Hello,

We supply camera dealers, and many of their customers still use a mechanical 24 x 36 mm reflex for which no moderate telephoto is made. We would like a 135 mm f/4 manual-focus telephoto lens for portraits and travel, about 5,000 a year.

The camera fixes the back end. It takes a 38.5 mm spigot with a 2 mm wide key, and its breech-lock collar pulls on three lugs, 1 mm thick and 42.5 mm over the tips. The seating face is 42 mm in front of the film. The camera has no lever or contact for the lens. Our filters are M40.5 x 0.5 and our push-on hoods fit 42 mm.

It should focus from infinity to 1.7 m or nearer, with a firm stop at each end that stands 1 N m on the focus ring. The ring should turn with less than 0.25 N m, and the focus must not creep when the lens points up or down. The aperture marks must stay on top.

Apertures run from f/4 to f/22 in whole stops, found by feel and right within a third of a stop. The photographer composes at full aperture, then goes to the chosen one without leaving the finder. Out-of-focus lamps should look round, so the hole may be at most 5% out of round at any setting.

Set to infinity, the lens must fit a bag pocket 100 mm long and 65 mm across. Please stay under 450 g. It will be used from -20 to +40 °C, but not in rain.

We aim to pay 190 euros ex works and can put 25,000 euros into tooling. The maker will be an ordinary instrument firm: presses, moulding, milling, grinding, turning and assembly in house, with castings, forgings, extrusions, springs, plating, optics and fasteners from suppliers.

Regards

**Design reasoning**

**What the subject and the cold ask for**

For a subject at 1.7 m from the film, the extension x follows from x + 135²/x = 1,700 - 270, which gives 12.9 mm. I take 15 mm, which reaches 1.5 m. The moving part weighs less than 3 N, so the hand sets the loads: 1 N m against the focus stops, and fingertip torque on the aperture controls.

Glass shrinks less than aluminium. From 20 to -20 °C a 36 mm aluminium seat closes on its glass by 36 x 16e-6 x 40 = 0.023 mm. Each glass is therefore 0.05 mm smaller than its bore.

**Getting 135 mm into a 100 mm pocket**

The simple answer is one cemented doublet, 135 mm from the film. The lens would then measure 135 - 42 + 4.3 mm of spigot + 3.5 mm of front rim = 100.8 mm at infinity, before the doublet's own thickness. It misses the pocket.

I use a true telephoto arrangement: a positive meniscus and a thick cemented meniscus ahead of the iris, and a weak positive glass behind it. The front surface then stands 122 mm from the film, and the lens is 88.2 mm long at infinity. Four pieces of glass in three groups also suit the price.

**Fifteen millimetres in less than a turn**

Screwing the whole head out on one thread is cheapest, but the aperture marks would go round with it. So a brass nut turns in place on the fixed barrel, and an aluminium sleeve slides through it on a 6 mm key. The two metals differ so that they do not gall.

A single 2 mm thread would need 7.5 turns. Eight starts of 2 mm pitch give a lead of 16 mm, and 15 mm takes 337.5°. With a 14 mm lead it would take 386°, and one fixed pin could no longer stop both ends. Here 5.5 mm of metal is left between the ends of the stop groove.

The pin is 2.5 mm steel at 20.4 mm radius. At 1 N m it carries 49 N. It stands 1.85 mm proud, so it bends at about 49 x 0.93 / 1.53 = 30 MPa.

**Light to turn, but no creep**

A 3 N head on a 16 mm lead tries to turn the nut with 3 x 16 / 2π = 7.6 N mm. A wave washer between nut and barrel, pressed 0.4 mm at about 44 N/mm, gives 18 N. With friction of 0.15 on two faces at 23.5 mm radius, the drag is 0.12 N m. That is far above the creep torque and half the permitted effort.

**Choosing the aperture before looking**

A plain click ring makes the user count clicks at the finder. An automatic iris needs a lever that the camera lacks. So there are two rings. The front one clicks to the chosen stop and carries a screw head round with it. The one behind has no clicks and turns, by 84° at most, until its own screw head meets the first. The user clicks, composes wide open, then turns the second ring until it stops.

A 2 mm ball drops into holes in a hard steel strip, because it would soon wear a track in aluminium. The rings differ in size, 48 and 56.4 mm, so fingers can tell them apart.

**A hole that stays round**

At f/22 the blades make the hole most angular. Eight blades of this shape would leave it 7% longer across its corners than across its flats; twelve leave 3%. They are spring steel, 0.05 mm thick, so even twelve stacked are 0.6 mm in a 0.7 mm room.

Full aperture is the fixed 21.4 mm bore. Each blade's inner edge has an 11 mm radius, and swinging it 41.4° about a pivot at 13 mm radius brings it to 11 - 2 x 13 x sin 20.7° = 1.81 mm from the axis. The hole is then 3.62 mm, or 4 x 21.4 / 3.62 = f/23.6.

**Infinity without costly glass**

Ordinary glass tolerances move the focus by an estimated 0.6 mm either way. Tighter glass would spend the price in the wrong place. A plain ring between the optical head and the sliding sleeve is faced to suit each lens, from 1.1 to 2.9 mm thick. A screw head in a slot keeps the aperture index on top whatever the thickness, and a ring reached through the 30 mm throat clamps the head.

**Spending on cutters, not dies**

Die-cast barrels would need a die each, and every seat and thread would still be turned. At 5,000 a year and 25,000 euros of tooling, the barrels and rings are turned from aluminium 6061-T6. Brass, three times as dense, is kept for the mount, nut, thrust ring, key and blade drive.

- **Knurls** are hobbed at 0.94 mm pitch and stand above the next shoulder, so the hob runs out.
- **The focus ring** starts as a scalloped 6063-T6 extrusion, which asks for one section along its length.
- **Blades**, 60,000 a year, are blanked from strip, as is the click strip. They get round ends and holes well inside the edge.
- **The wave washer** is one design, used again to hold the second aperture ring.
- **Bought parts** are the coated glass, standard screws, ball and stop pin.

**Putting it together**

Pins are riveted to the blades, which are laid in the iris housing with the last tucked under the first. The drive ring and its wire ring follow. The rear glass, shim, key screw and coupling screw go on, then the free aperture ring, washer and outer barrel, the click strip and click ring, and the loaded front tube. Once that tube is tight, the head stands in a fixture with a slot for its key screw, and the index dot is milled in line with the screw, with suction at the cutter.

Separately, the fixed barrel gets its pin, key and washer, the greased thread pair, the thrust ring, the focus ring, the rear grip and the mount. The head slides in from the front and is clamped from behind. Infinity is checked on a collimator and the shim is faced to suit.

**Check against the brief**

- Focal length 135 mm, f/4: calculated; to be tested.
- M40.5 x 0.5 filter thread: met; 3.2 mm of thread is free for filters.
- Camera mount, 42 mm hood seat: drawn to the brief's sizes, but the fit is not shown. The 38.5 mm spigot and the seat have only the general ±0.15 mm and may come out too large; they need limits taken from the buyer's camera and hoods.
- Infinity at 42 mm: set by the shim; to be tested. From f/8 to f/22 the best focus is estimated 0.06 to 0.13 mm behind the film, within the depth of focus, 8 x 0.03 = 0.24 mm at f/8.
- Near focus: met, 1.5 m.
- 1 N m at the stops: the pin is ample, 30 MPa against a yield of over 200. Three set screws hold the focus ring by friction, at an estimated 1.2 N m; to be tested.
- Turning effort and creep: 0.12 N m worked out; to be tested.
- Marks on top: met. The head is keyed and cannot turn. The index dot is on the screwed-in front tube, and drilled in the loose tube it could end up to 180° from the top, wherever that thread starts. It is therefore milled after the tube is tightened, one more step at assembly. With 0.2 mm of play for the key screw's head, at 16 mm radius, in the fixture's slot and again in the lens, the dot strays about 0.2 / 16 = 0.0125 rad, or 0.7°, either way; the closest aperture marks are 9.5° apart.
- Aperture steps: the last is 0.2 stop small, and 0.3 if the pins' play sets every blade 0.05 mm in, against the third allowed; the others are to be tested.
- Stopping down from the finder: works as drawn, but the choice can slip. Only the click, an estimated 0.2 to 0.3 N m, holds the choice, so a hard twist of the second ring moves it. At that ring's rim 0.2 N m is only 0.2 / 0.028 = 7 N, so the click must be made firmer.
- Roundness: 3% at f/22 from the blades' shape. The pins' 0.05 mm of play to each side can leave some blades in and others out, which adds 2 x 0.05 / 1.81 = 5.5%. That makes about 9% against the 5% allowed: not met. The pins must fit closer, in holes and slots that are placed closer, so that a blade's edge strays at most 2% x 1.81 / 2 = 0.018 mm either way; whether the blades then run without binding has to be worked out, and this is to be tested.
- Pocket: met, 88.2 mm long and 58 mm across, of 100 and 65.
- Mass: met, about 360 g of 450.
- -20 to +40 °C: the glass keeps about half its play at -20 °C; grease drag in the cold is to be tested, and the shift of the infinity focus worked out.
- Price and tooling: not costed; to be worked out against 190 and 25,000 euros before release. Turned shells, the shim, the shared washer and the simple glass serve them.

Some weak spots stay open. The scales are milled ticks without numerals, which must be added. The frame's corners get an estimated 65% of the centre's light at f/4; the buyer must say if that will do. The front tube is held only by its tightening torque and lacquer, so a jammed filter could loosen it; it needs a locking screw.

Still to be put into the model that follows, and holding up its release:

- the blade pins' fit, and the places of their holes and slots
- the limits of the spigot and hood seat
- numerals, a firmer click and the front tube's lock

design.py (build123d, millimetres) builds the pieces and their assembly, and ends with product, the parts list, where each made piece names the folder of its shop programs. Its other words: bodies: what moves as one, the first standing still; joins: how the copies of a body hold; joints: a tree, each at 0 in the pose drawn; holds_by: the pair that keeps a setting, or hand, or load; stops: copies that meet at the end of a range; loops: pins that close a linkage; couples: gears, screws, belts and cables; followers: pushed along until they touch; springs: their two ends; order: each copy with the way it comes from, and how far; show: about six seconds of the product at work; along: threaded on before the wire is fixed; yearly: how many are made in a year; spec: the ratings, loads, sizes and flows of such a product; lead: screwed in along its way; tolerances: datums, sizes and fits that matter, by piece. Part 1 of 2:

FILE: design.py
"""135 mm f/4 telephoto lens with helicoid focusing and a preset iris, standing on its breech-lock mount."""
from collections import namedtuple
from math import acos, asin, cos, degrees, dist, radians, sin, sqrt, tan

from build123d import *

# Names in _Z are heights in the lens focused at 1.7 m; a turned piece has its origin in its rear face.

PLAY = 0.05  # off the shafts, spigots and glasses inside the lens
EDGE = 0.3
FINE, FINE_CORE, RELIEF = 0.5, 0.54, 0.9  # barrel threads: pitch, major less minor, relief width
OVERRUN = 0.5  # room ahead of the front tube's pilot and its retainer's thread, so that only their seats stop them
SCREW, SCREW_L, CLEAR, HEAD = 1.6, 4, 1.8, 3  # ISO 4762 M1.6
SET_SCREW, SET_POINT, SET_SCREWS, SET_SINK = 2, 1, 3, 2.4  # ISO 4766 M2
KNURL_MODULE = 0.3
INDEX = -96  # where the index line points
TICK_D, TICK_DEPTH = 1, 0.15

# Mount: breech lock with a 38.5 spigot; its flange stands 42 from the film
SPIGOT, SPIGOT_BORE = 38.5, 36.5
THROAT, THROAT_Z, MOUNT_TOP_Z = 30, 8.3, 10.7  # passes the beam to the corners of a 24 x 36 frame
FLANGE_Z, BAND, NECK, NECK_W, MOUNT_D = 4.3, 40, 39.4, 1.1, 41
LUG_D, LUG_T, LUG_ROOT = 42.5, 1, 1.5  # the lug roots keep the cutter's radius
LUG_GAPS = [(-50, 100), (82, 82), (196, 82)]  # start and sweep
NOSE_Z, NOSE_W, NOSE_FLAT, NOSE_ROOT = 1.8, 2, 19, 0.75  # the key that enters the camera's notch
MOUNT_SCREW_R, MOUNT_SCREW_L, MOUNT_SCREW_ANGLES = 16.6, 12, (0, 100, 260)  # uneven, clear of the frame's corners

# Grip ring and fixed barrel
GRIP_Z, GRIP_KNURL_Z, GRIP_TEETH, GRIP_NECK = 7.7, 14, 151, 43.5
BARREL_Z, BARREL_D = 16.6, 45.4
REGISTER, BARREL_WALL_Z, BARREL_BORE = 1.2, 20.4, 36.4
COLLAR_Z, COLLAR_TOP_Z, COLLAR_D = 36.5, 38.7, 48.5  # the thrust ring runs behind it, the wave washer lies on it
FEMALE_FACE_Z = 39.5
BARREL_TOP_Z = FEMALE_FACE_Z - PLAY  # all the end play that the helicoid has against the wave washer
KEY_ANGLE, KEY_W, KEY_T, KEY_IN, KEY_OUT = 180, 6, 1.5, 15.5, 22.5
KEY_SEAT = 1.6  # sinks the key below the barrel's end
KEY_SCREW_L, KEY_SINK, KEY_SCREW_R = 5, 3.6, 20.2  # ISO 2009 M1.6
STOP_PIN, STOP_PIN_L, STOP_PIN_HOLE, STOP_PIN_DEPTH = 2.5, 8, 2.49, 7  # ISO 2338; the focus stop
STOP_PIN_Z, STOP_PIN_R, STOP_PIN_ANGLE = 33.3, 20.4, 90
LINE_W, LINE_DEPTH = 0.36, 0.3
SCALE_TOP_Z, SCALE_KNEE_Z, SCALE_END_Z, ARROW_Z, ARROW_H = 28, 25.4, 23, 20.5, 2.2
DEPTH_MARKS = [(4, 7.5), (5.7, None), (8, 14), (11.5, 23), (16.5, 32), (23, 43.5)]  # angles of tick and leader's end

# Focusing
FOCAL, STROKE, EXTENSION = 135, 15, 12.8
HELICOID, LEAD, STARTS, FLANK = 36, 16, 8, 15  # left-hand Tr 36 x 16 P2
MALE_ROOT, FEMALE_CREST, ROOT_W = 33.7, 34, 0.7  # 0.03 of backlash
FEMALE_ROOT = HELICOID + PLAY  # the male's crests run in it and centre the head
FEMALE_START_Z, MALE_START_Z, START_ANGLE = 38, 33, 10  # where a groove of each begins
FAR, NEAR = -360 * EXTENSION / LEAD, 360 * (STROKE - EXTENSION) / LEAD
THRUST_Z, THRUST_THREAD, SLIP_BORE = 33, 50, 45.7
FEMALE_Z, FEMALE_D, FEMALE_STEP_Z, FEMALE_TOP_Z = 33.7, 52.5, 39.4, 50.5
STOP_GROOVE_W, STOP_GROOVE_H = 3, 2.1
MALE_Z, KEYWAY_L = 34.5, 18.5
WASHER_D, WASHER_T, WASHER_FREE, WAVES = 48.2, 0.4, 1.2, 5
SPANNER_W, SPANNER_H = 1, 0.8

# The optical head slides into the male helicoid, keyed by a screw's head; a ring on its rear cell draws it onto the shim
SHIM_Z, SHIM_D, SHIM_RANGE = 62.5, 33.6, 0.9  # the head has room for a shim this much thinner or thicker
HEAD_KEY_Z, HEAD_KEY_L, HEAD_KEY_H = 59, 2, 1.1  # ISO 1207 M1.6, under the index
HEAD_SLOT_Z = HEAD_KEY_Z - SHIM_RANGE - EDGE  # centre of the slot's round end
CLAMP_Z, CLAMP_D, CLAMP_SEAT_Z, CLAMP_THREAD_Z = 36.5, 29.8, 40.5, 43  # behind the rear glass, so that it leaves the seat round
MALE_BORE, MALE_WAIST, MALE_WAIST_Z = 30.2, 28.4, 51

# Focus ring
FOCUS_Z, CONE_Z, FOCUS_LIP, CONE_D = 27.3, 33, 46.5, 53
FOCUS_D, LANDS_Z, LANDS_TOP_Z = 58, 34.5, 45.7
SLEEVE_D, SLEEVE_Z, SLEEVE_TOP_Z, SLEEVE_BORE = 55, 47.3, 57.5, 53.4
SCALLOPS, SCALLOP_FLOOR, SCALLOP_R, RIBS, RIB_PITCH, RIB_H = 12, 28, 33, 14, 0.8, 0.3
FOCUS_SCREW_Z, FOCUS_SCREW_ANGLE, FOCUS_SCREW_L, FOCUS_SEAT = 36.7, 39, 2.5, 52
DISTANCES = (1.5, 1.6, 1.7, 1.8, 2, 2.2, 2.5, 3, 4, 5, 7, 10, 20)  # metres
DISTANCE_TICK_H = 3

# Moving barrel and iris housing
MOVING_Z, MOVING_D, MOVING_BORE, MOVING_TOP_Z = 53.5, 53, 51, 71.1
MOVING_SCREW_Z, MOVING_SCREW_ANGLE, MOVING_SCREW_L, MOVING_SEAT, SEAT_W = 66.7, -8, 8, 36.4, 2.5
TAIL_Z, SHOULDER_Z, HUB_D, HOUSING_D, HOUSING_TOP_Z = 55.5, 64.5, 37, 39, 88
PILOT_Z, HEAD_PILOT, CELL_PILOT = 60, 31.2, 28.2  # plain seats that centre the head and the rear cell
FRONT_PILOT_Z, FRONT_PILOT = 85.5, 37.2  # centres the front tube
RIB_Z, RIB_TOP_Z, RIB_D, GAP_W = 78.3, 80.3, 48, 5  # the flange between the two iris rings
LEDGE_Z, OPENING, CHAMBER, CELL_THREAD, FRONT_THREAD = 66, 21.4, 32.6, 28, 37
SLOT_H, SLOT_CUTTER = 3, 14

# Iris
BLADES, BLADE_R, BLADE_W, BLADE_T, BLADE_ARC, BLADE_SWING = 12, 13, 4, 0.05, 145, 41.4
SHINGLE = 1  # each blade flexes over the next; it is drawn flat and leaning by this angle
PIN_D, PIN_L, PIN_HOLE, TENON, RIVET_D, RIVET_H = 1.2, 1.4, 1.3, 0.8, 1.1, 0.04
DRIVE_Z, DRIVE_FLOOR_Z, DRIVE_TOP_Z, DRIVE_D, DRIVE_BORE = 66.7, 69.1, 77, 34, 29
CAM_OFFSET, CAM_FROM, CAM_TO, CAM_H = 8, 5.5, 11.8, 1.6  # slanted slots of the drive ring
WIRE, C_RING_D, C_RING_ARC, C_RING_Z = 1, 35.2, 320, 77.4
COUPLING_Z, COUPLING_ANGLE, COUPLING_D, COUPLING_H, COUPLING_L = 74.5, 0, 2.6, 4.6, 2.4
DRIVER_W, DRIVER_H, RING_KEYWAY_R = 0.4, 0.7, 21.3  # screwdriver slot; end of the ring's keyway
F_STOPS = (0, 29, 48, 64, 74.5, 84)  # turn from f/4 to f/5.6, 8, 11, 16 and 22
IRIS_TURN = F_STOPS[-1]

# Stop-down ring and preset ring
STOP_RING_Z, STOP_KNURL_Z, STOP_CONE_Z, STOP_TOP_Z, STOP_TEETH = 71.3, 75.3, 76, 81, 186
STOP_TOP_D, STOP_RECESS, WASHER_SEAT_Z = 49.4, 48.5, 72
PRESET_Z, PRESET_KNURL_Z, PRESET_CONE_Z, PRESET_TOP_Z, PRESET_TEETH = 80.5, 85, 86, 89, 158
PRESET_BAND, PRESET_TOP_D, BAND_MARGIN, BAND_CUTTER, PRESET_TICK_Z = 46.6, 42.8, 13, 3, 83
STOP_R, IRIS_STOP_ANGLE, DETENT_ANGLE = 21.4, 134, 42
PRESET_STOP_ANGLE = IRIS_STOP_ANGLE + IRIS_TURN + 2 * degrees(asin(HEAD / 2 / STOP_R))
BALL, DETENT_BORE, DETENT_HOLE = 2, 2.1, 1.5
CLICK_W, CLICK_T, CLICK_SEAT_W, CLICK_MARGIN = 3.4, 0.5, 3.6, 3  # the ball's hard track, sunk in the flange
SPRING_D, SPRING_WIRE, SPRING_L, SPRING_FREE = 1.9, 0.35, 4.2, 5.5
BALL_Z = RIB_TOP_Z + sqrt(BALL**2 - DETENT_HOLE**2) / 2
SPRING_Z = BALL_Z + BALL / 2

# Front tube: 42 mm push-on hood seat, M40.5 x 0.5 filter thread
FRONT_D, FILTER, LENGTH, DOT_Z, DOT_D, DOT_H = 42, 40.5, 101, 90.5, 1.2, 0.2
NOTCHES, NOTCH_H, NOTCH_ANGLE = 240, 0.5, 60
RETAINER_TOP_Z, RETAINER_MOUTH, RETAINER_SLOT_ANGLE = 97.8, 38.8, 160
RETAINER_LEAD = OVERRUN + EDGE  # chamfer that keeps its thread off the end of the filter thread
FRONT_Z, FILTER_Z, FRONT_CLEAR, DOUBLET_CLEAR = 80.5, 94.2, 34.4, 32
CELL_Z, CELL_TOP_Z, CELL_BORE, REAR_THREAD, REAR_RETAINER_L = 35.5, 63.2, 22.6, 25.5, 3
CELL_COLLAR_Z, CELL_D, CELL_NECK, CELL_NECK_W = 53, 29.8, 26.8, 2  # the neck clears the head key screw's tip
BAFFLES, BAFFLE_Z, BAFFLE_PITCH, BAFFLE_W, BAFFLE_D = 4, 48, 2.5, 1.6, 24.6

# Glass, an achromat: height of the vertex and radius of each surface, all convex to the front
FRONT_GLASS_D, FRONT_FACES = 36, ((97.5, 47), (92.5, 253))
DOUBLET_D, FLINT_D, FLINT_REAR_D, DOUBLET_FACES = 34, 31, 24, ((92, 33.2), (73, 23.7))
DOUBLET_SEAT_Z = 85  # the cemented face is flat; the crown's rim round it is the seat
REAR_GLASS_D, REAR_FACES, FLINT_CLEAR, BEVEL = 24, ((47, 107), (44, 279)), 22.4, 0.2


def polar(r, angle):
    return r * cos(radians(angle)), r * sin(radians(angle))


def surface_z(face, d):
    """Height of a glass surface at a diameter."""
    vertex, radius = face
    return round(vertex - radius + sqrt(radius**2 - d**2 / 4), 2)


def knurl_d(teeth):
    return KNURL_MODULE * (teeth + 2)


Turned = namedtuple("Turned", "base length outside bore grooves threads")
Groove = namedtuple("Groove", "inside d z width")
Thread = namedtuple("Thread", "inside d z end")


def turned(base, outside, bore, grooves=(), threads=()):
    """A ring from steps (d, up to z) and cones (d, to d, up to z), rear to front, with its square edges broken."""
    sides = []
    for steps, way in ((outside, 1), (bore, -1)):
        corners, z = [], 0
        for step in steps:
            corners += [(step[0], z), (step[-2], z := step[-1] - base)]
        sides.append([(way, d / 2, z) for d, z in dict.fromkeys(corners)])
    loop, contour = sides[0] + sides[1][::-1], {1: [], -1: []}
    for a, (way, r, z), b in zip([loop[-1], *loop], loop, [*loop[1:], loop[0]]):
        before, after = dist(a[1:], (r, z)), dist(b[1:], (r, z))
        u, v = ((r - a[1]) / before, (z - a[2]) / before), ((b[1] - r) / after, (b[2] - z) / after)
        edge = min(EDGE, int(min(before, after) * 5.1) / 20) if u[0] * v[1] - u[1] * v[0] > 0.99999 else 0
        ends = [(r - edge * u[0], z - edge * u[1]), (r + edge * v[0], z + edge * v[1])]
        contour[way] += [(round(2 * r, 3), round(z, 3)) for r, z in ends[:1 + bool(edge)]]
    return Turned(base, round(outside[-1][-1] - base, 3), contour[1], contour[-1][::-1],
                  [g._replace(z=g.z - base) for g in grooves],
                  [t._replace(z=t.z - base, end=t.end - base) for t in threads])


def relief(d, shoulder):
    return Groove(False, d - 0.8, shoulder - RELIEF, RELIEF)


SPACER_Z, SPACER_TOP_Z = surface_z(DOUBLET_FACES[0], DOUBLET_CLEAR), surface_z(FRONT_FACES[1], FRONT_CLEAR)
RETAINER_Z = surface_z(FRONT_FACES[0], FRONT_CLEAR)
REAR_SEAT_Z, REAR_GLASS_Z = (surface_z(face, CELL_BORE) for face in REAR_FACES)
GRIP_D, STOP_D, PRESET_D = (knurl_d(teeth) for teeth in (GRIP_TEETH, STOP_TEETH, PRESET_TEETH))

MOUNT = turned(
    0, [(SPIGOT, NOSE_Z), (BAND, FLANGE_Z), (LUG_D, FLANGE_Z + LUG_T), (MOUNT_D - PLAY, MOUNT_TOP_Z)],
    [(SPIGOT_BORE, THROAT_Z), (THROAT, MOUNT_TOP_Z)],
    [Groove(False, NECK, FLANGE_Z + LUG_T, NECK_W)])
GRIP = turned(
    GRIP_Z, [(GRIP_D, GRIP_KNURL_Z), (GRIP_D, 44.2, 14.8), (44.2, GRIP_NECK - PLAY, BARREL_Z - EDGE),
             (GRIP_NECK - PLAY, BARREL_Z + REGISTER)],
    [(MOUNT_D, MOUNT_TOP_Z), (THROAT, BARREL_Z + REGISTER)])
BARREL = turned(
    BARREL_Z, [(BARREL_D, COLLAR_Z), (COLLAR_D - PLAY, COLLAR_TOP_Z), (BARREL_D, BARREL_TOP_Z)],
    [(GRIP_NECK, BARREL_Z + REGISTER), (THROAT, BARREL_WALL_Z), (BARREL_BORE, BARREL_TOP_Z)])
THRUST = turned(
    THRUST_Z, [(THRUST_THREAD, COLLAR_Z)], [(SLIP_BORE, COLLAR_Z)],
    threads=[Thread(False, THRUST_THREAD, THRUST_Z, COLLAR_Z)])
FEMALE = turned(
    FEMALE_Z, [(FEMALE_D - PLAY, FEMALE_STEP_Z), (MOVING_BORE - 0.6, 42.8), (HELICOID + 4, FEMALE_TOP_Z)],
    [(THRUST_THREAD - FINE_CORE, COLLAR_Z), (COLLAR_D, FEMALE_FACE_Z), (FEMALE_CREST, FEMALE_TOP_Z)],
    [Groove(False, FOCUS_SEAT, FOCUS_SCREW_Z - SEAT_W / 2, SEAT_W),
     Groove(True, THRUST_THREAD + 0.1, COLLAR_Z - RELIEF, RELIEF)],
    [Thread(True, THRUST_THREAD, FEMALE_Z, COLLAR_Z - RELIEF)])
MALE = turned(
    MALE_Z, [(MALE_ROOT - EDGE, HELICOID, MALE_Z + 1), (HELICOID, SHIM_Z)],
    [(MALE_BORE, CLAMP_SEAT_Z), (MALE_WAIST, MALE_WAIST_Z), (HEAD_PILOT, SHIM_Z)])
CLAMP = turned(
    CLAMP_Z, [(CLAMP_D, CLAMP_SEAT_Z)], [(CELL_THREAD - FINE_CORE, CLAMP_SEAT_Z)],
    threads=[Thread(True, CELL_THREAD, CLAMP_Z, CLAMP_SEAT_Z)])
SHIM = turned(SHIM_Z, [(SHIM_D, SHOULDER_Z)], [(HEAD_PILOT + 0.2, SHOULDER_Z)])
FOCUS = turned(
    FOCUS_Z, [(FOCUS_LIP, CONE_D, CONE_Z), (CONE_D, SLEEVE_D, CONE_Z + 0.2), (SLEEVE_D, FOCUS_D, LANDS_Z), (FOCUS_D, LANDS_TOP_Z),
              (FOCUS_D, SLEEVE_D, SLEEVE_Z), (SLEEVE_D, 55.8), (SLEEVE_D, SLEEVE_BORE + 0.8, SLEEVE_TOP_Z)],
    [(SLIP_BORE, 28.8), (SLIP_BORE, THRUST_THREAD + 0.4, THRUST_Z - 0.3), (THRUST_THREAD + 0.4, FEMALE_Z),
     (FEMALE_D, FEMALE_STEP_Z), (SLEEVE_BORE, SLEEVE_TOP_Z)])
MOVING = turned(MOVING_Z, [(MOVING_D, MOVING_TOP_Z)], [(MOVING_BORE, SHOULDER_Z), (HUB_D, MOVING_TOP_Z)])
HOUSING = turned(
    TAIL_Z, [(HEAD_PILOT - PLAY, SHOULDER_Z), (HUB_D - PLAY, MOVING_TOP_Z), (HOUSING_D - PLAY, RIB_Z), (RIB_D, RIB_TOP_Z),
             (HOUSING_D - PLAY, HOUSING_TOP_Z)],
    [(CELL_PILOT, PILOT_Z), (CELL_THREAD - FINE_CORE, SHOULDER_Z), (OPENING, LEDGE_Z), (CHAMBER, DRIVE_Z),
     (DRIVE_D, FRONT_Z - 1.6), (FRONT_THREAD - FINE_CORE, FRONT_PILOT_Z - OVERRUN), (FRONT_PILOT, HOUSING_TOP_Z)],
    [Groove(False, MOVING_SEAT, MOVING_SCREW_Z - SEAT_W / 2, SEAT_W),
     Groove(True, C_RING_D, C_RING_Z - WIRE / 2 - PLAY, WIRE + 2 * PLAY)],
    [Thread(True, CELL_THREAD, PILOT_Z, SHOULDER_Z - RELIEF), Thread(True, FRONT_THREAD, FRONT_Z - 0.6, FRONT_PILOT_Z - OVERRUN)])
DRIVE = turned(DRIVE_Z, [(DRIVE_D - PLAY, DRIVE_TOP_Z)], [(OPENING, DRIVE_FLOOR_Z), (DRIVE_BORE, DRIVE_TOP_Z)])
STOP_RING = turned(
    STOP_RING_Z, [(STOP_D, STOP_KNURL_Z), (STOP_D, STOP_D - 1.5, STOP_CONE_Z), (STOP_D - 1.5, STOP_TOP_D, STOP_TOP_Z)],
    [(STOP_RECESS, WASHER_SEAT_Z), (HOUSING_D, RIB_Z), (STOP_RECESS, STOP_TOP_Z)])
PRESET = turned(
    PRESET_Z, [(PRESET_D, PRESET_KNURL_Z), (PRESET_D, PRESET_BAND - 0.2, PRESET_CONE_Z), (PRESET_BAND - 0.2, PRESET_TOP_D, PRESET_TOP_Z)],
    [(HOUSING_D, HOUSING_TOP_Z), (FRONT_D + 0.2, PRESET_TOP_Z)])
FRONT = turned(
    FRONT_Z, [(FRONT_THREAD, FRONT_PILOT_Z - RELIEF), (FRONT_THREAD, FRONT_PILOT - PLAY, FRONT_PILOT_Z),
              (FRONT_PILOT - PLAY, HOUSING_TOP_Z), (FRONT_D, LENGTH)],
    [(FLINT_D + 0.6, DOUBLET_SEAT_Z), (DOUBLET_D, SPACER_TOP_Z - 2), (FRONT_GLASS_D, FILTER_Z - 1), (FILTER - FINE_CORE, LENGTH)],
    [relief(FRONT_THREAD, FRONT_PILOT_Z)],
    [Thread(False, FRONT_THREAD, FRONT_Z, FRONT_PILOT_Z - RELIEF), Thread(True, FILTER, FILTER_Z, LENGTH)])
SPACER = turned(
    SPACER_Z, [(DOUBLET_D - PLAY, SPACER_TOP_Z - 1.5), (FRONT_GLASS_D - 2 * PLAY, SPACER_TOP_Z)],
    [(DOUBLET_CLEAR, DOUBLET_CLEAR + 0.2, SPACER_TOP_Z - 2), (DOUBLET_CLEAR + 0.2, FRONT_CLEAR - 0.8, SPACER_TOP_Z)])
RETAINER = turned(
    RETAINER_Z, [(FILTER - 2 * RETAINER_LEAD, FILTER, RETAINER_Z + RETAINER_LEAD), (FILTER, RETAINER_TOP_Z)],
    [(FRONT_CLEAR, FRONT_CLEAR + 0.2, RETAINER_Z + 0.6), (FRONT_CLEAR + 0.2, RETAINER_MOUTH, RETAINER_TOP_Z)],
    threads=[Thread(False, FILTER, RETAINER_Z + OVERRUN, RETAINER_TOP_Z)])
CELL = turned(
    CELL_Z, [(CELL_THREAD, CELL_COLLAR_Z), (CELL_D, TAIL_Z), (CELL_PILOT - PLAY, PILOT_Z - RELIEF),
             (CELL_PILOT - PLAY, CELL_THREAD, PILOT_Z), (CELL_THREAD, CELL_TOP_Z)],
    [(REAR_THREAD - FINE_CORE, REAR_GLASS_Z + 1.4), (REAR_GLASS_D, REAR_SEAT_Z), (CELL_BORE, CELL_TOP_Z)],
    [relief(CELL_THREAD, CLAMP_THREAD_Z), Groove(False, CELL_NECK, PILOT_Z - CELL_NECK_W, CELL_NECK_W),
     *[Groove(True, BAFFLE_D, BAFFLE_Z + k * BAFFLE_PITCH, BAFFLE_W) for k in range(BAFFLES)]],
    [Thread(False, CELL_THREAD, CELL_Z, CLAMP_THREAD_Z - RELIEF), Thread(False, CELL_THREAD, PILOT_Z, CELL_TOP_Z),
     Thread(True, REAR_THREAD, CELL_Z, REAR_GLASS_Z + 0.4)])
REAR_RETAINER = turned(
    REAR_GLASS_Z - REAR_RETAINER_L, [(REAR_THREAD, REAR_GLASS_Z)], [(CELL_BORE + 1, CELL_BORE, REAR_GLASS_Z)],
    threads=[Thread(False, REAR_THREAD, REAR_GLASS_Z - REAR_RETAINER_L, REAR_GLASS_Z)])

MOUNT_SCREWS = [polar(MOUNT_SCREW_R, a) for a in MOUNT_SCREW_ANGLES]
PIVOTS = [polar(BLADE_R, k * 360 / BLADES) for k in range(BLADES)]

DETENTS = [polar(STOP_R, DETENT_ANGLE - IRIS_TURN + turn) for turn in F_STOPS]
CAM_ANGLE = BLADE_ARC - degrees(asin(CAM_OFFSET / BLADE_R))
CHORD = 2 * BLADE_R * sin(radians(BLADE_ARC / 2))
BLADE_LINE = [(0, 0), (CHORD / 2, BLADE_R * (cos(radians(BLADE_ARC / 2)) - 1)), (CHORD, 0)]
ARROW = [(0, ARROW_Z + ARROW_H - BARREL_Z), (-ARROW_H / 2, ARROW_Z - BARREL_Z), (ARROW_H / 2, ARROW_Z - BARREL_Z)]
DISTANCE_TICK_R = (FOCUS_LIP + TICK_D) / 2 - TICK_DEPTH

DISTANCE_TICK_RISE = DISTANCE_TICK_H * (CONE_D - FOCUS_LIP) / 2 / (CONE_Z - FOCUS_Z)
PRESET_TICKS = [polar((PRESET_BAND + TICK_D) / 2 - TICK_DEPTH, IRIS_TURN - turn) for turn in F_STOPS]

# Milled arcs as (centre radius, start, sweep); the stop pin meets each end of the groove, a screw head each end of the gap
SHORT = degrees((STOP_GROOVE_W - STOP_PIN) / 2 / STOP_PIN_R)
STOP_GROOVE = (STOP_PIN_R, STOP_PIN_ANGLE - NEAR + SHORT, NEAR - FAR - 2 * SHORT)
GAP_R = (HOUSING_D + GAP_W) / 2 + 0.1
INSET = degrees(acos((GAP_R**2 + STOP_R**2 - ((GAP_W - HEAD) / 2) ** 2) / (2 * GAP_R * STOP_R)))
RIB_GAP = (GAP_R, IRIS_STOP_ANGLE + INSET, PRESET_STOP_ANGLE - IRIS_STOP_ANGLE - 2 * INSET)
CLICK_ARC = (STOP_R, DETENT_ANGLE - IRIS_TURN - CLICK_MARGIN, IRIS_TURN + 2 * CLICK_MARGIN)
COUPLING_SLOT = ((DRIVE_D + SLOT_CUTTER) / 2 - 0.5, COUPLING_ANGLE, IRIS_TURN)
SCALE_BAND = ((PRESET_BAND + BAND_CUTTER) / 2, 3 - BAND_MARGIN, IRIS_TURN + 2 * BAND_MARGIN - 6)


def half_section(ring):
    """The turned contour, less its grooves and inside threads."""
    with BuildSketch(Plane.XZ) as section:
        Polygon(*[(d / 2, z) for d, z in ring.outside + ring.bore[::-1]], align=None)
        for cut in [*ring.grooves, *[Groove(True, t.d, t.z, t.end - t.z) for t in ring.threads if t.inside]]:
            with Locations((cut.d / 2, cut.z)):
                Rectangle(5, cut.width, align=(Align.MAX if cut.inside else Align.MIN, Align.MIN), mode=Mode.SUBTRACT)
    return section.sketch


def arc_cut(arc, width, z, height):
    """What a cutter of that width takes along an arc about the axis."""
    with BuildPart() as cut:
        with BuildSketch(Plane.XY.offset(z)):
            SlotArc(Edge.make_circle(arc[0], start_angle=0, end_angle=arc[2]).rotate(Axis.Z, arc[1]), width)
        extrude(amount=height)
    return cut.part


def knurl_cut(teeth, height):
    tip, root = knurl_d(teeth) / 2 + 0.1, knurl_d(teeth) / 2 - 2.25 * KNURL_MODULE
    with BuildPart() as cut:
        with BuildSketch():
            Circle(tip + 1)
            Polygon(*[polar(r, (k + f) * 360 / teeth) for k in range(teeth) for r, f in ((tip, 0), (root, 0.38), (root, 0.62))],
                    align=None, mode=Mode.SUBTRACT)
        extrude(amount=height)
    return cut.part


def radial(r, z, angle=0):
    """A place on a cylinder, its z pointing outward."""
    return Rot(0, 0, angle) * Pos(r, 0, z) * Rot(0, 90, 0)


def thread_turn(root, crest):
    """One turn of the helicoid's trapezoidal groove, from its root diameter out past the crest."""
    mouth = crest + (0.4 if crest > root else -0.4)
    wide = (ROOT_W + abs(mouth - root) * tan(radians(FLANK))) / 2
    with BuildPart() as turn:
        with BuildSketch(Plane.XZ):
            Polygon((root / 2, -ROOT_W / 2), (root / 2, ROOT_W / 2), (mouth / 2, wide), (mouth / 2, -wide), align=None)
        sweep(path=Edge.make_helix(LEAD, LEAD, HELICOID / 2, lefthand=True), is_frenet=True)
    return turn.part


def make_plain(ring):
    with BuildPart() as piece:
        revolve(half_section(ring), Axis.Z)
    return piece.part


def make_mount():
    with BuildPart() as mount:
        revolve(half_section(MOUNT), Axis.Z)
        for gap in LUG_GAPS:
            add(arc_cut((BAND / 2 + LUG_ROOT, *gap), 2 * LUG_ROOT, FLANGE_Z, LUG_T), mode=Mode.SUBTRACT)
        with BuildSketch():  # the spigot is cleared all round the key, with a flat at each side of it
            Circle(LUG_D / 2)
            Circle(SPIGOT / 2, mode=Mode.SUBTRACT)
            Rectangle(LUG_D, NOSE_W + 2 * NOSE_ROOT, align=(Align.MIN, Align.CENTER), mode=Mode.SUBTRACT)
            with Locations((NOSE_FLAT + 2, NOSE_W / 2 + 3), (NOSE_FLAT + 2, -NOSE_W / 2 - 3)):
                RectangleRounded(4, 6, NOSE_ROOT)
        extrude(amount=FLANGE_Z, mode=Mode.SUBTRACT)
        with Locations((NOSE_FLAT, 0, 0)):
            Box(2, 2 * NOSE_W, NOSE_Z, align=(Align.MIN, Align.CENTER, Align.MIN), mode=Mode.SUBTRACT)
        with Locations(MOUNT_SCREWS):
            Hole(CLEAR / 2)
    return mount.part


def make_grip_ring():
    with BuildPart() as ring:
        revolve(half_section(GRIP), Axis.Z)
        add(knurl_cut(GRIP_TEETH, GRIP.length), mode=Mode.SUBTRACT)
        with Locations(MOUNT_SCREWS):
            Hole(CLEAR / 2)
    return ring.part


def scale_lines():
    """The index arrow and the depth-of-field marks as (y, z) strokes, seen along the index."""
    top, knee, end = (z - BARREL_Z for z in (SCALE_TOP_Z, SCALE_KNEE_Z, SCALE_END_Z))
    lines = [[(0, top), *ARROW, ARROW[0]]]
    for side in (1, -1):
        for tick, leader in DEPTH_MARKS:
            stroke = [(tick, top), (tick, knee)] + [(leader, end)] * bool(leader)
            lines.append([(polar(BARREL_D / 2, side * a)[1], z) for a, z in stroke])
    return lines


def make_fixed_barrel():
    with BuildPart() as engraving:
        with BuildSketch(Plane.YZ):
            for line in scale_lines():
                for a, b in zip(line, line[1:]):
                    SlotCenterPoint(((a[0] + b[0]) / 2, (a[1] + b[1]) / 2), b, LINE_W)
            Polygon(*ARROW, align=None)
        extrude(amount=BARREL_D)
        Cylinder(BARREL_D / 2 - LINE_DEPTH, 2 * BARREL.length, mode=Mode.SUBTRACT)
    with BuildPart() as barrel:
        revolve(half_section(BARREL), Axis.Z)
        add(engraving.part, mode=Mode.SUBTRACT)
        with Locations(Pos(*polar(KEY_SCREW_R, KEY_ANGLE), BARREL.length - KEY_SEAT)):  # seat of the guide key
            Box(10, KEY_W + PLAY, KEY_SEAT, align=(Align.CENTER, Align.CENTER, Align.MIN), mode=Mode.SUBTRACT)
            Hole(SCREW / 2, KEY_SCREW_L - 0.5)
        with Locations(Pos(*polar(STOP_PIN_R, STOP_PIN_ANGLE), BARREL.length)):
            Hole(STOP_PIN_HOLE / 2, STOP_PIN_DEPTH)
        with Locations(MOUNT_SCREWS):
            Hole(SCREW / 2, BARREL_WALL_Z - BARREL_Z)
    return barrel.part


def make_guide_key():
    with BuildPart() as key:
        with Locations((KEY_IN - KEY_SCREW_R, 0)):
            Box(KEY_OUT - KEY_IN, KEY_W, KEY_T, align=(Align.MIN, Align.CENTER, Align.MIN))
        with Locations((0, 0, KEY_T)):
            CounterSinkHole(CLEAR / 2, KEY_SINK / 2, counter_sink_angle=90)
    return key.part


def make_slotted_ring(ring, z):
    """A threaded ring with two spanner slots that start at z."""
    with BuildPart() as piece:
        revolve(half_section(ring), Axis.Z)
        with Locations((0, 0, z)):
            Box(FOCUS_D, SPANNER_W, SPANNER_H, align=(Align.CENTER, Align.CENTER, Align.MIN), mode=Mode.SUBTRACT)
    return piece.part


def make_thrust_ring():
    return make_slotted_ring(THRUST, 0)


def make_front_retainer():
    return make_slotted_ring(RETAINER, RETAINER.length - SPANNER_H)


def make_rear_retainer():
    return make_slotted_ring(REAR_RETAINER, 0)


def make_clamp_ring():
    return make_slotted_ring(CLAMP, 0)


def make_female_helicoid():
    turn = thread_turn(FEMALE_ROOT, FEMALE_CREST)
    with BuildPart() as nut:
        revolve(half_section(FEMALE), Axis.Z)
        with Locations((0, 0, FEMALE_START_Z - FEMALE_Z)), PolarLocations(0, STARTS, START_ANGLE):
            add(turn, mode=Mode.SUBTRACT)
        add(arc_cut(STOP_GROOVE, STOP_GROOVE_W, FEMALE_FACE_Z - FEMALE_Z, STOP_GROOVE_H), mode=Mode.SUBTRACT)
    return nut.part


def make_male_helicoid():
    """It is lapped with its female by hand and kept with it"""
    turn = thread_turn(MALE_ROOT, HELICOID)
    with BuildPart() as screw:
        revolve(half_section(MALE), Axis.Z)
        for z in (MALE_START_Z, MALE_START_Z + LEAD):
            with Locations((0, 0, z - MALE_Z)), PolarLocations(0, STARTS, START_ANGLE):
                add(turn, mode=Mode.SUBTRACT)
        with Locations(polar(HELICOID / 2, KEY_ANGLE)):
            Box(10, KEY_W + PLAY, KEYWAY_L, align=(Align.CENTER, Align.CENTER, Align.MIN), mode=Mode.SUBTRACT)
        with BuildSketch(Plane.YZ):  # slot for the head key screw
            SlotCenterPoint((0, MALE.length), (0, HEAD_SLOT_Z - MALE_Z), HEAD + PLAY)
        extrude(amount=HELICOID, mode=Mode.SUBTRACT)
    return screw.part


def make_shim():
    """Parted off and faced to suit each set of glass, within SHIM_RANGE, so that the far stop is infinity."""
    return make_plain(SHIM)


def grip_outline():
    """Section of the focus grip: ribbed scallops between lands that keep stock for turning."""
    scallop = []
    for k in range(-RIBS, RIBS + 1):
        rim = abs(k) == RIBS
        y = (k + rim * k / RIBS) * RIB_PITCH / 2
        scallop.append(Vector(SCALLOP_FLOOR + y * y / (2 * SCALLOP_R) + RIB_H * (rim - k % 2), y))
    return [tuple(p.rotate(Axis.Z, (n + 0.5) * 360 / SCALLOPS))[:2] for n in range(SCALLOPS) for p in scallop]


def distance_ticks():
    """Angle of each mark from the first set screw; the last is infinity."""
    spans = [1000 * metres - 2 * FOCAL for metres in DISTANCES]
    extensions = [min((s - sqrt(s * s - 4 * FOCAL**2)) / 2, STROKE) for s in spans] + [0]
    return [(EXTENSION - x) * 360 / LEAD - FOCUS_SCREW_ANGLE for x in extensions]


def make_focus_ring():
    with BuildPart() as tick:
        with BuildSketch(Pos(DISTANCE_TICK_R, 0)):
            Circle(TICK_D / 2)
        way = Vector(DISTANCE_TICK_RISE, 0, DISTANCE_TICK_H)
        extrude(amount=way.length, dir=way)
    with BuildPart() as ring:
        revolve(half_section(FOCUS), Axis.Z)
        with BuildSketch():
            Polygon(*grip_outline(), align=None)
        extrude(amount=FOCUS.length, mode=Mode.INTERSECT)
        with Locations([Rot(0, 0, a) for a in distance_ticks()]):
            add(tick.part, mode=Mode.SUBTRACT)
        with PolarLocations(0, SET_SCREWS), Locations(radial(FOCUS_D / 2, FOCUS_SCREW_Z - FOCUS_Z)):
            Hole(SET_SCREW / 2, 4)
    return ring.part


def make_moving_barrel():
    with BuildPart() as barrel:
        revolve(half_section(MOVING), Axis.Z)
        with PolarLocations(0, SET_SCREWS), Locations(radial(MOVING_D / 2, MOVING_SCREW_Z - MOVING_Z)):
            Hole(SET_SCREW / 2, 10)
            Cone(0, SET_SINK, SET_SINK, mode=Mode.SUBTRACT)  # countersink
    return barrel.part


def make_iris_housing():
    with BuildPart() as housing:
        revolve(half_section(HOUSING), Axis.Z)
        add(arc_cut(COUPLING_SLOT, SLOT_CUTTER, COUPLING_Z - SLOT_H / 2 - TAIL_Z, SLOT_H), mode=Mode.SUBTRACT)
        add(arc_cut(RIB_GAP, GAP_W, RIB_Z - TAIL_Z, RIB_TOP_Z - RIB_Z), mode=Mode.SUBTRACT)
        with Locations((0, 0, LEDGE_Z - TAIL_Z)), Locations(PIVOTS):
            Hole(PIN_HOLE / 2, 2)
        add(arc_cut(CLICK_ARC, CLICK_SEAT_W, RIB_TOP_Z - CLICK_T - TAIL_Z, CLICK_T), mode=Mode.SUBTRACT)
        with Locations(radial(HEAD_PILOT / 2, HEAD_KEY_Z - TAIL_Z)):
            Hole(SCREW / 2, 3)
    return housing.part


def make_click_plate():
    with BuildPart() as plate:
        add(arc_cut(CLICK_ARC, CLICK_W, 0, CLICK_T))
        with Locations(DETENTS):
            Hole(DETENT_HOLE / 2)
    return plate.part


def make_blade():
    """Its origin is the pivot; the drive pin's hole lies on +X."""
    with BuildPart() as blade:
        with BuildSketch():
            SlotArc(Edge.make_three_point_arc(*BLADE_LINE), BLADE_W)
            with Locations(BLADE_LINE[::2]):
                Circle(TENON / 2, mode=Mode.SUBTRACT)
        extrude(amount=BLADE_T)
    return blade.part


def make_blade_pin(riveted=True):
    """It stands on its shoulder; the tenon is spread under the blade."""
    with BuildPart() as pin:
        Cylinder(PIN_D / 2, PIN_L, align=(Align.CENTER, Align.CENTER, Align.MIN))
        tenon = BLADE_T if riveted else BLADE_T + RIVET_H * (RIVET_D / TENON) ** 2
        Cylinder(TENON / 2, tenon, align=(Align.CENTER, Align.CENTER, Align.MAX))
        if riveted:
            with Locations((0, 0, -BLADE_T)):
                Cylinder(RIVET_D / 2, RIVET_H, align=(Align.CENTER, Align.CENTER, Align.MAX))
    return pin.part


def make_drive_ring():
    with BuildPart() as ring:
        revolve(half_section(DRIVE), Axis.Z)
        with BuildSketch():
            with PolarLocations(0, BLADES, CAM_ANGLE):
                SlotCenterPoint(((CAM_FROM + CAM_TO) / 2, CAM_OFFSET), (CAM_TO, CAM_OFFSET), PIN_HOLE)
        extrude(amount=CAM_H, mode=Mode.SUBTRACT)
        with Locations(radial(DRIVE_D / 2, COUPLING_Z - DRIVE_Z, COUPLING_ANGLE)):
            Hole(SCREW / 2, 4)
    return ring.part


def make_c_ring():
    with BuildPart() as ring:
        with BuildSketch(Plane.XZ), Locations(((C_RING_D - WIRE) / 2, 0)):
            Circle(WIRE / 2)
        revolve(axis=Axis.Z, revolution_arc=C_RING_ARC)
    return ring.part


def make_coupling_screw():
    with BuildPart() as screw:
        Cylinder(COUPLING_D / 2, COUPLING_H, align=(Align.CENTER, Align.CENTER, Align.MIN))
        Cylinder(SCREW / 2, COUPLING_L, align=(Align.CENTER, Align.CENTER, Align.MAX))
        with Locations((0, 0, COUPLING_H)):
            Box(COUPLING_D, DRIVER_W, 2 * DRIVER_H, mode=Mode.SUBTRACT)
    return screw.part


def make_stop_down_ring():
    with BuildPart() as ring:
        revolve(half_section(STOP_RING), Axis.Z)
        add(knurl_cut(STOP_TEETH, STOP_RING.length), mode=Mode.SUBTRACT)
        with BuildSketch():  # keyway over the coupling screw
            SlotCenterPoint(polar(HOUSING_D / 2, COUPLING_ANGLE), polar(RING_KEYWAY_R, COUPLING_ANGLE), COUPLING_D + 2 * PLAY)
        extrude(amount=STOP_RING.length, mode=Mode.SUBTRACT)
        with Locations(polar(STOP_R, IRIS_STOP_ANGLE)):
            Hole(SCREW / 2)
    return ring.part

def make_preset_ring():
    with BuildPart() as ring:
        revolve(half_section(PRESET), Axis.Z)
        add(knurl_cut(PRESET_TEETH, PRESET.length), mode=Mode.SUBTRACT)
        add(arc_cut(SCALE_BAND, BAND_CUTTER, 0, PRESET.length), mode=Mode.SUBTRACT)
        with BuildSketch(Plane.XY.offset(PRESET_TICK_Z - PRESET_Z)), Locations(PRESET_TICKS):
            Circle(TICK_D / 2)
        extrude(amount=PRESET.length, mode=Mode.SUBTRACT)
        with Locations(polar(STOP_R, DETENT_ANGLE)):
            Hole(DETENT_BORE / 2, SPRING_Z + SPRING_L - PRESET_Z)
        with Locations(polar(STOP_R, PRESET_STOP_ANGLE)):
            Hole(SCREW / 2, SCREW_L + 0.8)
    return ring.part


def make_detent_spring():
    with BuildPart() as spring:
        with BuildSketch():
            Circle(SPRING_D / 2)
            Circle(SPRING_D / 2 - SPRING_WIRE, mode=Mode.SUBTRACT)
        extrude(amount=SPRING_L)
    return spring.part


def make_front_tube():
    """Its index dot is milled last, in line with the head key screw, once the tube is tight in the iris housing."""
    with BuildPart() as tube:
        revolve(half_section(FRONT), Axis.Z)
        with Locations((0, 0, FRONT.length - NOTCH_H)), PolarLocations(FRONT_D / 2, NOTCHES):
            Cone(0, NOTCH_H * tan(radians(NOTCH_ANGLE / 2)), NOTCH_H, align=(Align.CENTER, Align.CENTER, Align.MIN), mode=Mode.SUBTRACT)
        with Locations(radial(FRONT_D / 2, DOT_Z - FRONT_Z)):
            Hole(DOT_D / 2, DOT_H)
    return tube.part


def make_spacer():
    return make_plain(SPACER)


def make_rear_cell():
    return make_plain(CELL)


def make_glass(front, rear, front_d, rim):
    """A meniscus between two spherical faces; rim runs (d, z) from the front face's edge to the rear face's."""
    with BuildPart() as glass:
        with BuildSketch(Plane.XZ):
            with BuildLine():
                edge = [(d / 2, z - front[0]) for d, z in [(front_d, surface_z(front, front_d)), *rim]]
                TangentArc((0, 0), edge[0], tangent=(1, 0))
                Polyline(edge)
                TangentArc((0, rear[0] - front[0]), edge[-1], tangent=(1, 0))
                Line((0, 0), (0, rear[0] - front[0]))
            make_face()
        revolve(axis=Axis.Z)
    return glass.part


def ground_edge(d, top, seat):
    return [(d - PLAY, top - BEVEL), (d - PLAY, seat + BEVEL), (d - PLAY - 2 * BEVEL, seat)]


def make_front_element():
    face = FRONT_GLASS_D - PLAY - BEVEL
    rim = ground_edge(FRONT_GLASS_D, surface_z(FRONT_FACES[0], face), SPACER_TOP_Z)
    return make_glass(*FRONT_FACES, face, rim + [(FRONT_CLEAR - 0.8, SPACER_TOP_Z)])


def make_doublet():
    face, back = DOUBLET_D - PLAY - BEVEL, surface_z(DOUBLET_FACES[1], FLINT_CLEAR)
    rim = ground_edge(DOUBLET_D, surface_z(DOUBLET_FACES[0], face), DOUBLET_SEAT_Z)
    return make_glass(*DOUBLET_FACES, face, rim + [(FLINT_D, DOUBLET_SEAT_Z), (FLINT_REAR_D, back), (FLINT_CLEAR, back)])


def make_rear_element():
    rim = [(REAR_GLASS_D - PLAY - 2 * BEVEL, REAR_SEAT_Z), *ground_edge(REAR_GLASS_D, REAR_SEAT_Z, REAR_GLASS_Z)]
    return make_glass(*REAR_FACES, CELL_BORE, rim + [(CELL_BORE, REAR_GLASS_Z)])


def wave_face(*diameters):
    """The underside of the wave washer, between two diameters."""
    heights = {a: (WASHER_FREE - WASHER_T) / 2 * cos(radians(WAVES * a)) - WASHER_T / 2 for a in range(0, 360, 9)}
    return Face.make_surface_from_curves(*[Edge.make_spline([(*polar(d / 2, a), z) for a, z in heights.items()], periodic=True)
                                           for d in diameters])


def make_wave_washer():
    """Drawn at its free height, about its middle plane."""
    with BuildPart() as washer:
        extrude(wave_face(SLIP_BORE, WASHER_D), WASHER_T, dir=(0, 0, 1))
    return washer.part


def make_cap_screw(length):
    """ISO 4762, for a 1.5 mm key."""
    with BuildPart() as screw:
        Cylinder(HEAD / 2, SCREW, align=(Align.CENTER, Align.CENTER, Align.MIN))
        Cylinder(SCREW / 2, length, align=(Align.CENTER, Align.CENTER, Align.MAX))
        with BuildSketch(Plane.XY.offset(SCREW)):
            RegularPolygon(0.75, 6, major_radius=False)
        extrude(amount=-SCREW / 2, mode=Mode.SUBTRACT)
    return screw.part


def make_slotted_screw(length, top, underside=0, cone=0):
    """ISO 1207, or ISO 2009 with a cone under its head."""
    with BuildPart() as screw:
        with BuildSketch(Plane.XZ):
            Polygon((0, -length), (SCREW / 2, -length), (SCREW / 2, underside - cone), (HEAD / 2, underside), (HEAD / 2, top), (0, top),
                    align=None)
        revolve(axis=Axis.Z)
        with Locations((0, 0, top)):
            Box(DRIVER_W, HEAD, 0.9, mode=Mode.SUBTRACT)
    return screw.part


def make_key_screw():
    return make_slotted_screw(KEY_SCREW_L, 0, (HEAD - KEY_SINK) / 2, (HEAD - SCREW) / 2)


def make_head_key_screw():
    return make_slotted_screw(HEAD_KEY_L, HEAD_KEY_H)


def make_stop_pin():
    with BuildPart() as pin:
        Cylinder(STOP_PIN / 2, STOP_PIN_L, align=(Align.CENTER, Align.CENTER, Align.MIN))
        chamfer(pin.edges().filter_by(GeomType.CIRCLE), STOP_PIN / 10)
    return pin.part


def make_set_screw(length):
    """ISO 4766, slotted with a flat point; it stands on its point."""
    with BuildPart() as screw:
        Cylinder(SET_SCREW / 2, length, align=(Align.CENTER, Align.CENTER, Align.MIN))
        chamfer(screw.edges().sort_by(Axis.Z)[0], (SET_SCREW - SET_POINT) / 2)
        chamfer(screw.edges().sort_by(Axis.Z)[-1], 0.2)
        with Locations((0, 0, length)):
            Box(SET_SCREW, 0.3, 2 * DRIVER_H, rotation=(0, 0, -35), mode=Mode.SUBTRACT)
    return screw.part


def make_ball():
    with BuildPart() as ball:
        Sphere(BALL / 2)
    return ball.part


def at(z, angle=0, r=0):
    """A place in the lens, its angle counted from the index."""
    return Rot(0, 0, INDEX + angle) * Pos(r, 0, z)


def point(z, angle=0, r=0):
    return list(at(z, angle, r).position)


def copies(name, count, first=1):
    return [f"{name}-{k}" for k in range(first, first + count)]


def threads(ring):
    return [{"male": not t.inside, "d": t.d, "pitch": FINE, "from": [0, 0, t.z], "to": [0, 0, t.end]} for t in ring.threads]


def made(folder, material, finish, ring=None, **more):
    return {"folder": folder, "material": material, "finish": finish, **({"threads": threads(ring)} if ring and ring.threads else {}), **more}


def set_screw(length):
    return {"bought": f"slotted set screw ISO 4766 M2x{length}", "material": "stainless steel 304", "finish": "stainless steel",
            "threads": [{"male": True, "d": SET_SCREW, "pitch": 0.4, "from": [0, 0, 0], "to": [0, 0, length]}]}


def slotted_screw(standard, length, head=0):
    return {"bought": f"slotted {standard} M{SCREW}x{length}", "material": "stainless steel 304", "finish": "stainless steel",
            "threads": [{"male": True, "d": SCREW, "pitch": 0.35, "from": [0, 0, -head], "to": [0, 0, -length]}]}


def glass(name, grams):
    return {"bought": f"coated optical glass, {name}", "material": "glass", "finish": "clear", "grams": grams}


def fits(ring, bores=(), shafts=(), span=None, flanks=()):
    """Seats (d, z) held to H7, or to h7 less the play; span is a datum face, a second face and the band between them."""
    def spot(d, z):
        return [0, -d / 2, z - ring.base]
    features = [{"at": spot(d - play, z), "size": size, "ra": 0.8}
                for seats, size, play in ((bores, "H7", 0), (shafts, "h7", PLAY)) for d, z in seats]
    features += [{"at": flank, "place": 0.02} for flank in flanks]
    if span:
        return {"general": "ISO 2768-fH", "datums": [spot(*span[0])], "features": [*features, {"at": spot(*span[1]), "place": span[2]}]}
    return {"general": "ISO 2768-fH", "features": features}


def put(names, way=1, travel=40):
    return {"put": names, "from": [0, 0, way], "travel": travel}


def put_radial(name, angle):
    return {"put": [name], "from": point(0, angle, 1), "travel": 12}


ALU, BRIGHT, BLACK = "aluminium 6061-T6", "polished aluminium", "black anodised aluminium"
UP, FLIP = [0, 0, 1], Rot(180, 0, 0)
KEY_PLACE = at(BARREL_TOP_Z - KEY_SEAT, KEY_ANGLE, KEY_SCREW_R)
BLADE_ANGLES = [k * 360 / BLADES for k in range(BLADES)]
SET_ANGLES = [k * 360 / SET_SCREWS for k in range(SET_SCREWS)]
BLADE_PLACES = [at(LEDGE_Z + 0.1, a, BLADE_R) * Rot(0, 0, 90 + BLADE_ARC / 2) * Rot(0, -SHINGLE, 0) for a in BLADE_ANGLES]
BLADE_SETS = [[f"Blade-{k}", f"Blade pin-{k}", f"Blade pin-{k + BLADES}"] for k in range(1, BLADES + 1)]

product = {
    "name": "135 mm f/4 telephoto camera lens",
    "yearly": 5000,
    "pieces": {
        "Mount": made("mount", "brass C360", "chrome", inside="matt black paint"),
        "Grip ring": made("grip_ring", ALU, "satin aluminium", inside="matt black paint"),
        "Fixed barrel": made("fixed_barrel", ALU, BRIGHT, inside="matt black paint"),
        "Guide key": made("guide_key", "brass C360", "brass"),
        "Female helicoid": made("female_helicoid", "brass C360", "brass", FEMALE),
        "Thrust ring": made("thrust_ring", "brass C360", "brass", THRUST),
        "Wave washer": made("wave_washer", "spring steel", "blackened steel", flexible=True),
        "Focus ring": made("focus_ring", "aluminium 6063-T6", BRIGHT),
        "Male helicoid": made("male_helicoid", ALU, BLACK),
        "Clamp ring": made("clamp_ring", ALU, BLACK, CLAMP),
        "Shim": made("shim", ALU, "aluminium"),
        "Iris housing": made("iris_housing", ALU, BLACK, HOUSING),
        "Moving barrel": made("moving_barrel", ALU, BRIGHT),
        "Blade": made("blade", "spring steel", "blackened steel", flexible=True),
        "Blade pin": made("blade_pin", "brass C260", "brass", set=True),
        "Drive ring": made("drive_ring", "brass C360", "blackened brass"),
        "C-ring": made("c_ring", "spring steel", "blackened steel", flexible=True),
        "Coupling screw": made("coupling_screw", "cold-heading steel C10C", "zinc steel",
                               threads=[{"male": True, "d": SCREW, "pitch": 0.35, "from": [0, 0, 0], "to": [0, 0, -COUPLING_L]}]),
        "Stop-down ring": made("stop_down_ring", ALU, BRIGHT),
        "Preset ring": made("preset_ring", ALU, BRIGHT),
        "Click plate": made("click_plate", "spring steel", "blackened steel"),
        "Detent spring": made("detent_spring", "spring steel", "steel"),
        "Front tube": made("front_tube", ALU, BRIGHT, FRONT, inside="matt black paint"),
        "Spacer": made("spacer", ALU, BLACK),
        "Front retainer": made("front_retainer", ALU, BLACK, RETAINER),
        "Rear cell": made("rear_cell", ALU, BLACK, CELL),
        "Rear retainer": made("rear_retainer", ALU, BLACK, REAR_RETAINER),
        # a lens works grinds and coats the glass to the radii above, within 0.05% of radius and 0.05 of thickness
        "Front element": glass("meniscus 36 mm, dense crown 620/603", 13),
        "Doublet": glass("cemented doublet 34 mm, fluor crown 487/704 on barium flint 704/394", 37),
        "Rear element": glass("meniscus 24 mm, dense flint 717/295", 6),
        "Detent ball": {"bought": f"BALL {BALL}"},
        "Mount screw": {"bought": f"ISO4762 M{SCREW}x{MOUNT_SCREW_L}"},
        "Key screw": slotted_screw("countersunk screw ISO 2009", KEY_SCREW_L, (KEY_SINK - SCREW) / 2),
        "Head key screw": slotted_screw("cheese head screw ISO 1207", HEAD_KEY_L),
        "Stop pin": {"bought": f"ISO2338 {STOP_PIN}x{STOP_PIN_L}"},
        "Stop screw": {"bought": f"ISO4762 M{SCREW}x{SCREW_L}"},
        "Focus set screw": set_screw(FOCUS_SCREW_L),
        "Barrel set screw": set_screw(MOVING_SCREW_L),
    },
    "bodies": {
        "frame": ["Fixed barrel-1"],
        "focus": ["Female helicoid-1", "Thrust ring-1", "Focus ring-1", *copies("Focus set screw", SET_SCREWS)],
        "head": ["Male helicoid-1", "Shim-1", "Iris housing-1", "Moving barrel-1", *copies("Barrel set screw", SET_SCREWS), "C-ring-1",
                 "Wave washer-2", "Front tube-1", "Doublet-1", "Spacer-1", "Front element-1", "Front retainer-1",
                 "Rear cell-1", "Rear element-1", "Rear retainer-1", "Head key screw-1", "Clamp ring-1", "Click plate-1"],
        "iris": ["Stop-down ring-1", "Stop screw-1"],
        "drive": ["Drive ring-1", "Coupling screw-1"],
        "preset": ["Preset ring-1", "Stop screw-2", "Detent spring-1"],
        "ball": ["Detent ball-1"],
        **{f"blade {k}": names for k, names in enumerate(BLADE_SETS, 1)},
    },
    # screws and barrel threads are also locked with a drop of lacquer, which is not listed as a join
    "joins": [["Stop pin-1", "Fixed barrel-1", "press"], ["C-ring-1", "Iris housing-1", "snap"],
              *[[pin, blade, "stake"] for blade, *pins in BLADE_SETS for pin in pins]],
    # helicoid, collar, wave washers, iris rings and ball are greased; drive ring and blades run dry
    "joints": [
        {"name": "focus", "type": "hinge", "on": "frame", "moves": "focus", "at": point(COLLAR_Z), "axis": UP, "range": [FAR, NEAR],
         "holds_by": ["Wave washer-1", "Female helicoid-1"]},
        {"name": "extension", "type": "slide", "on": "frame", "moves": "head", "at": point(FEMALE_TOP_Z), "axis": UP,
         "range": [-EXTENSION, STROKE - EXTENSION]},
        {"name": "iris", "type": "hinge", "on": "head", "moves": "iris", "at": point(COUPLING_Z), "axis": UP, "range": [0, IRIS_TURN],
         "holds_by": ["Wave washer-2", "Stop-down ring-1"]},
        {"name": "drive", "type": "hinge", "on": "head", "moves": "drive", "at": point(DRIVE_FLOOR_Z), "axis": UP, "range": [0, IRIS_TURN]},
        {"name": "preset", "type": "hinge", "on": "head", "moves": "preset", "at": point(PRESET_KNURL_Z), "axis": UP, "range": [-IRIS_TURN, 0],
         "holds_by": ["Detent ball-1", "Click plate-1"]},
        {"name": "click", "type": "slide", "on": "preset", "moves": "ball", "at": point(BALL_Z, DETENT_ANGLE, STOP_R), "axis": UP, "range": [0, 0.4]},
        *[{"name": f"blade {k}", "type": "hinge", "on": "head", "moves": f"blade {k}", "at": point(LEDGE_Z, a, BLADE_R), "axis": UP,
           "range": [0, BLADE_SWING]} for k, a in enumerate(BLADE_ANGLES, 1)],
    ],
    "couples": [{"follows": "extension", "drive": "focus", "ratio": LEAD / 360, "between": ["Male helicoid-1", "Female helicoid-1"],
                 "left": True, "starts": STARTS}],
    "loops": [
        {"between": ["iris", "drive"], "type": "slot", "at": point(COUPLING_Z, COUPLING_ANGLE, HOUSING_D / 2 + 1),
         "axis": point(0, COUPLING_ANGLE, 1), "along": UP},
        *[{"between": ["drive", f"blade {k}"], "type": "slot", "at": point(DRIVE_Z + CAM_H / 3, a + BLADE_ARC, BLADE_R), "axis": UP,
           "along": point(0, a + CAM_ANGLE, 1)} for k, a in enumerate(BLADE_ANGLES, 1)],
    ],
    "followers": [{"joint": "click", "between": ["Detent ball-1", "Click plate-1"], "toward": -1}],
    "springs": [{"copy": "Detent spring-1", "from": ["ball", point(SPRING_Z, DETENT_ANGLE, STOP_R)],
                 "to": ["preset", point(SPRING_Z + SPRING_L, DETENT_ANGLE, STOP_R)]}],
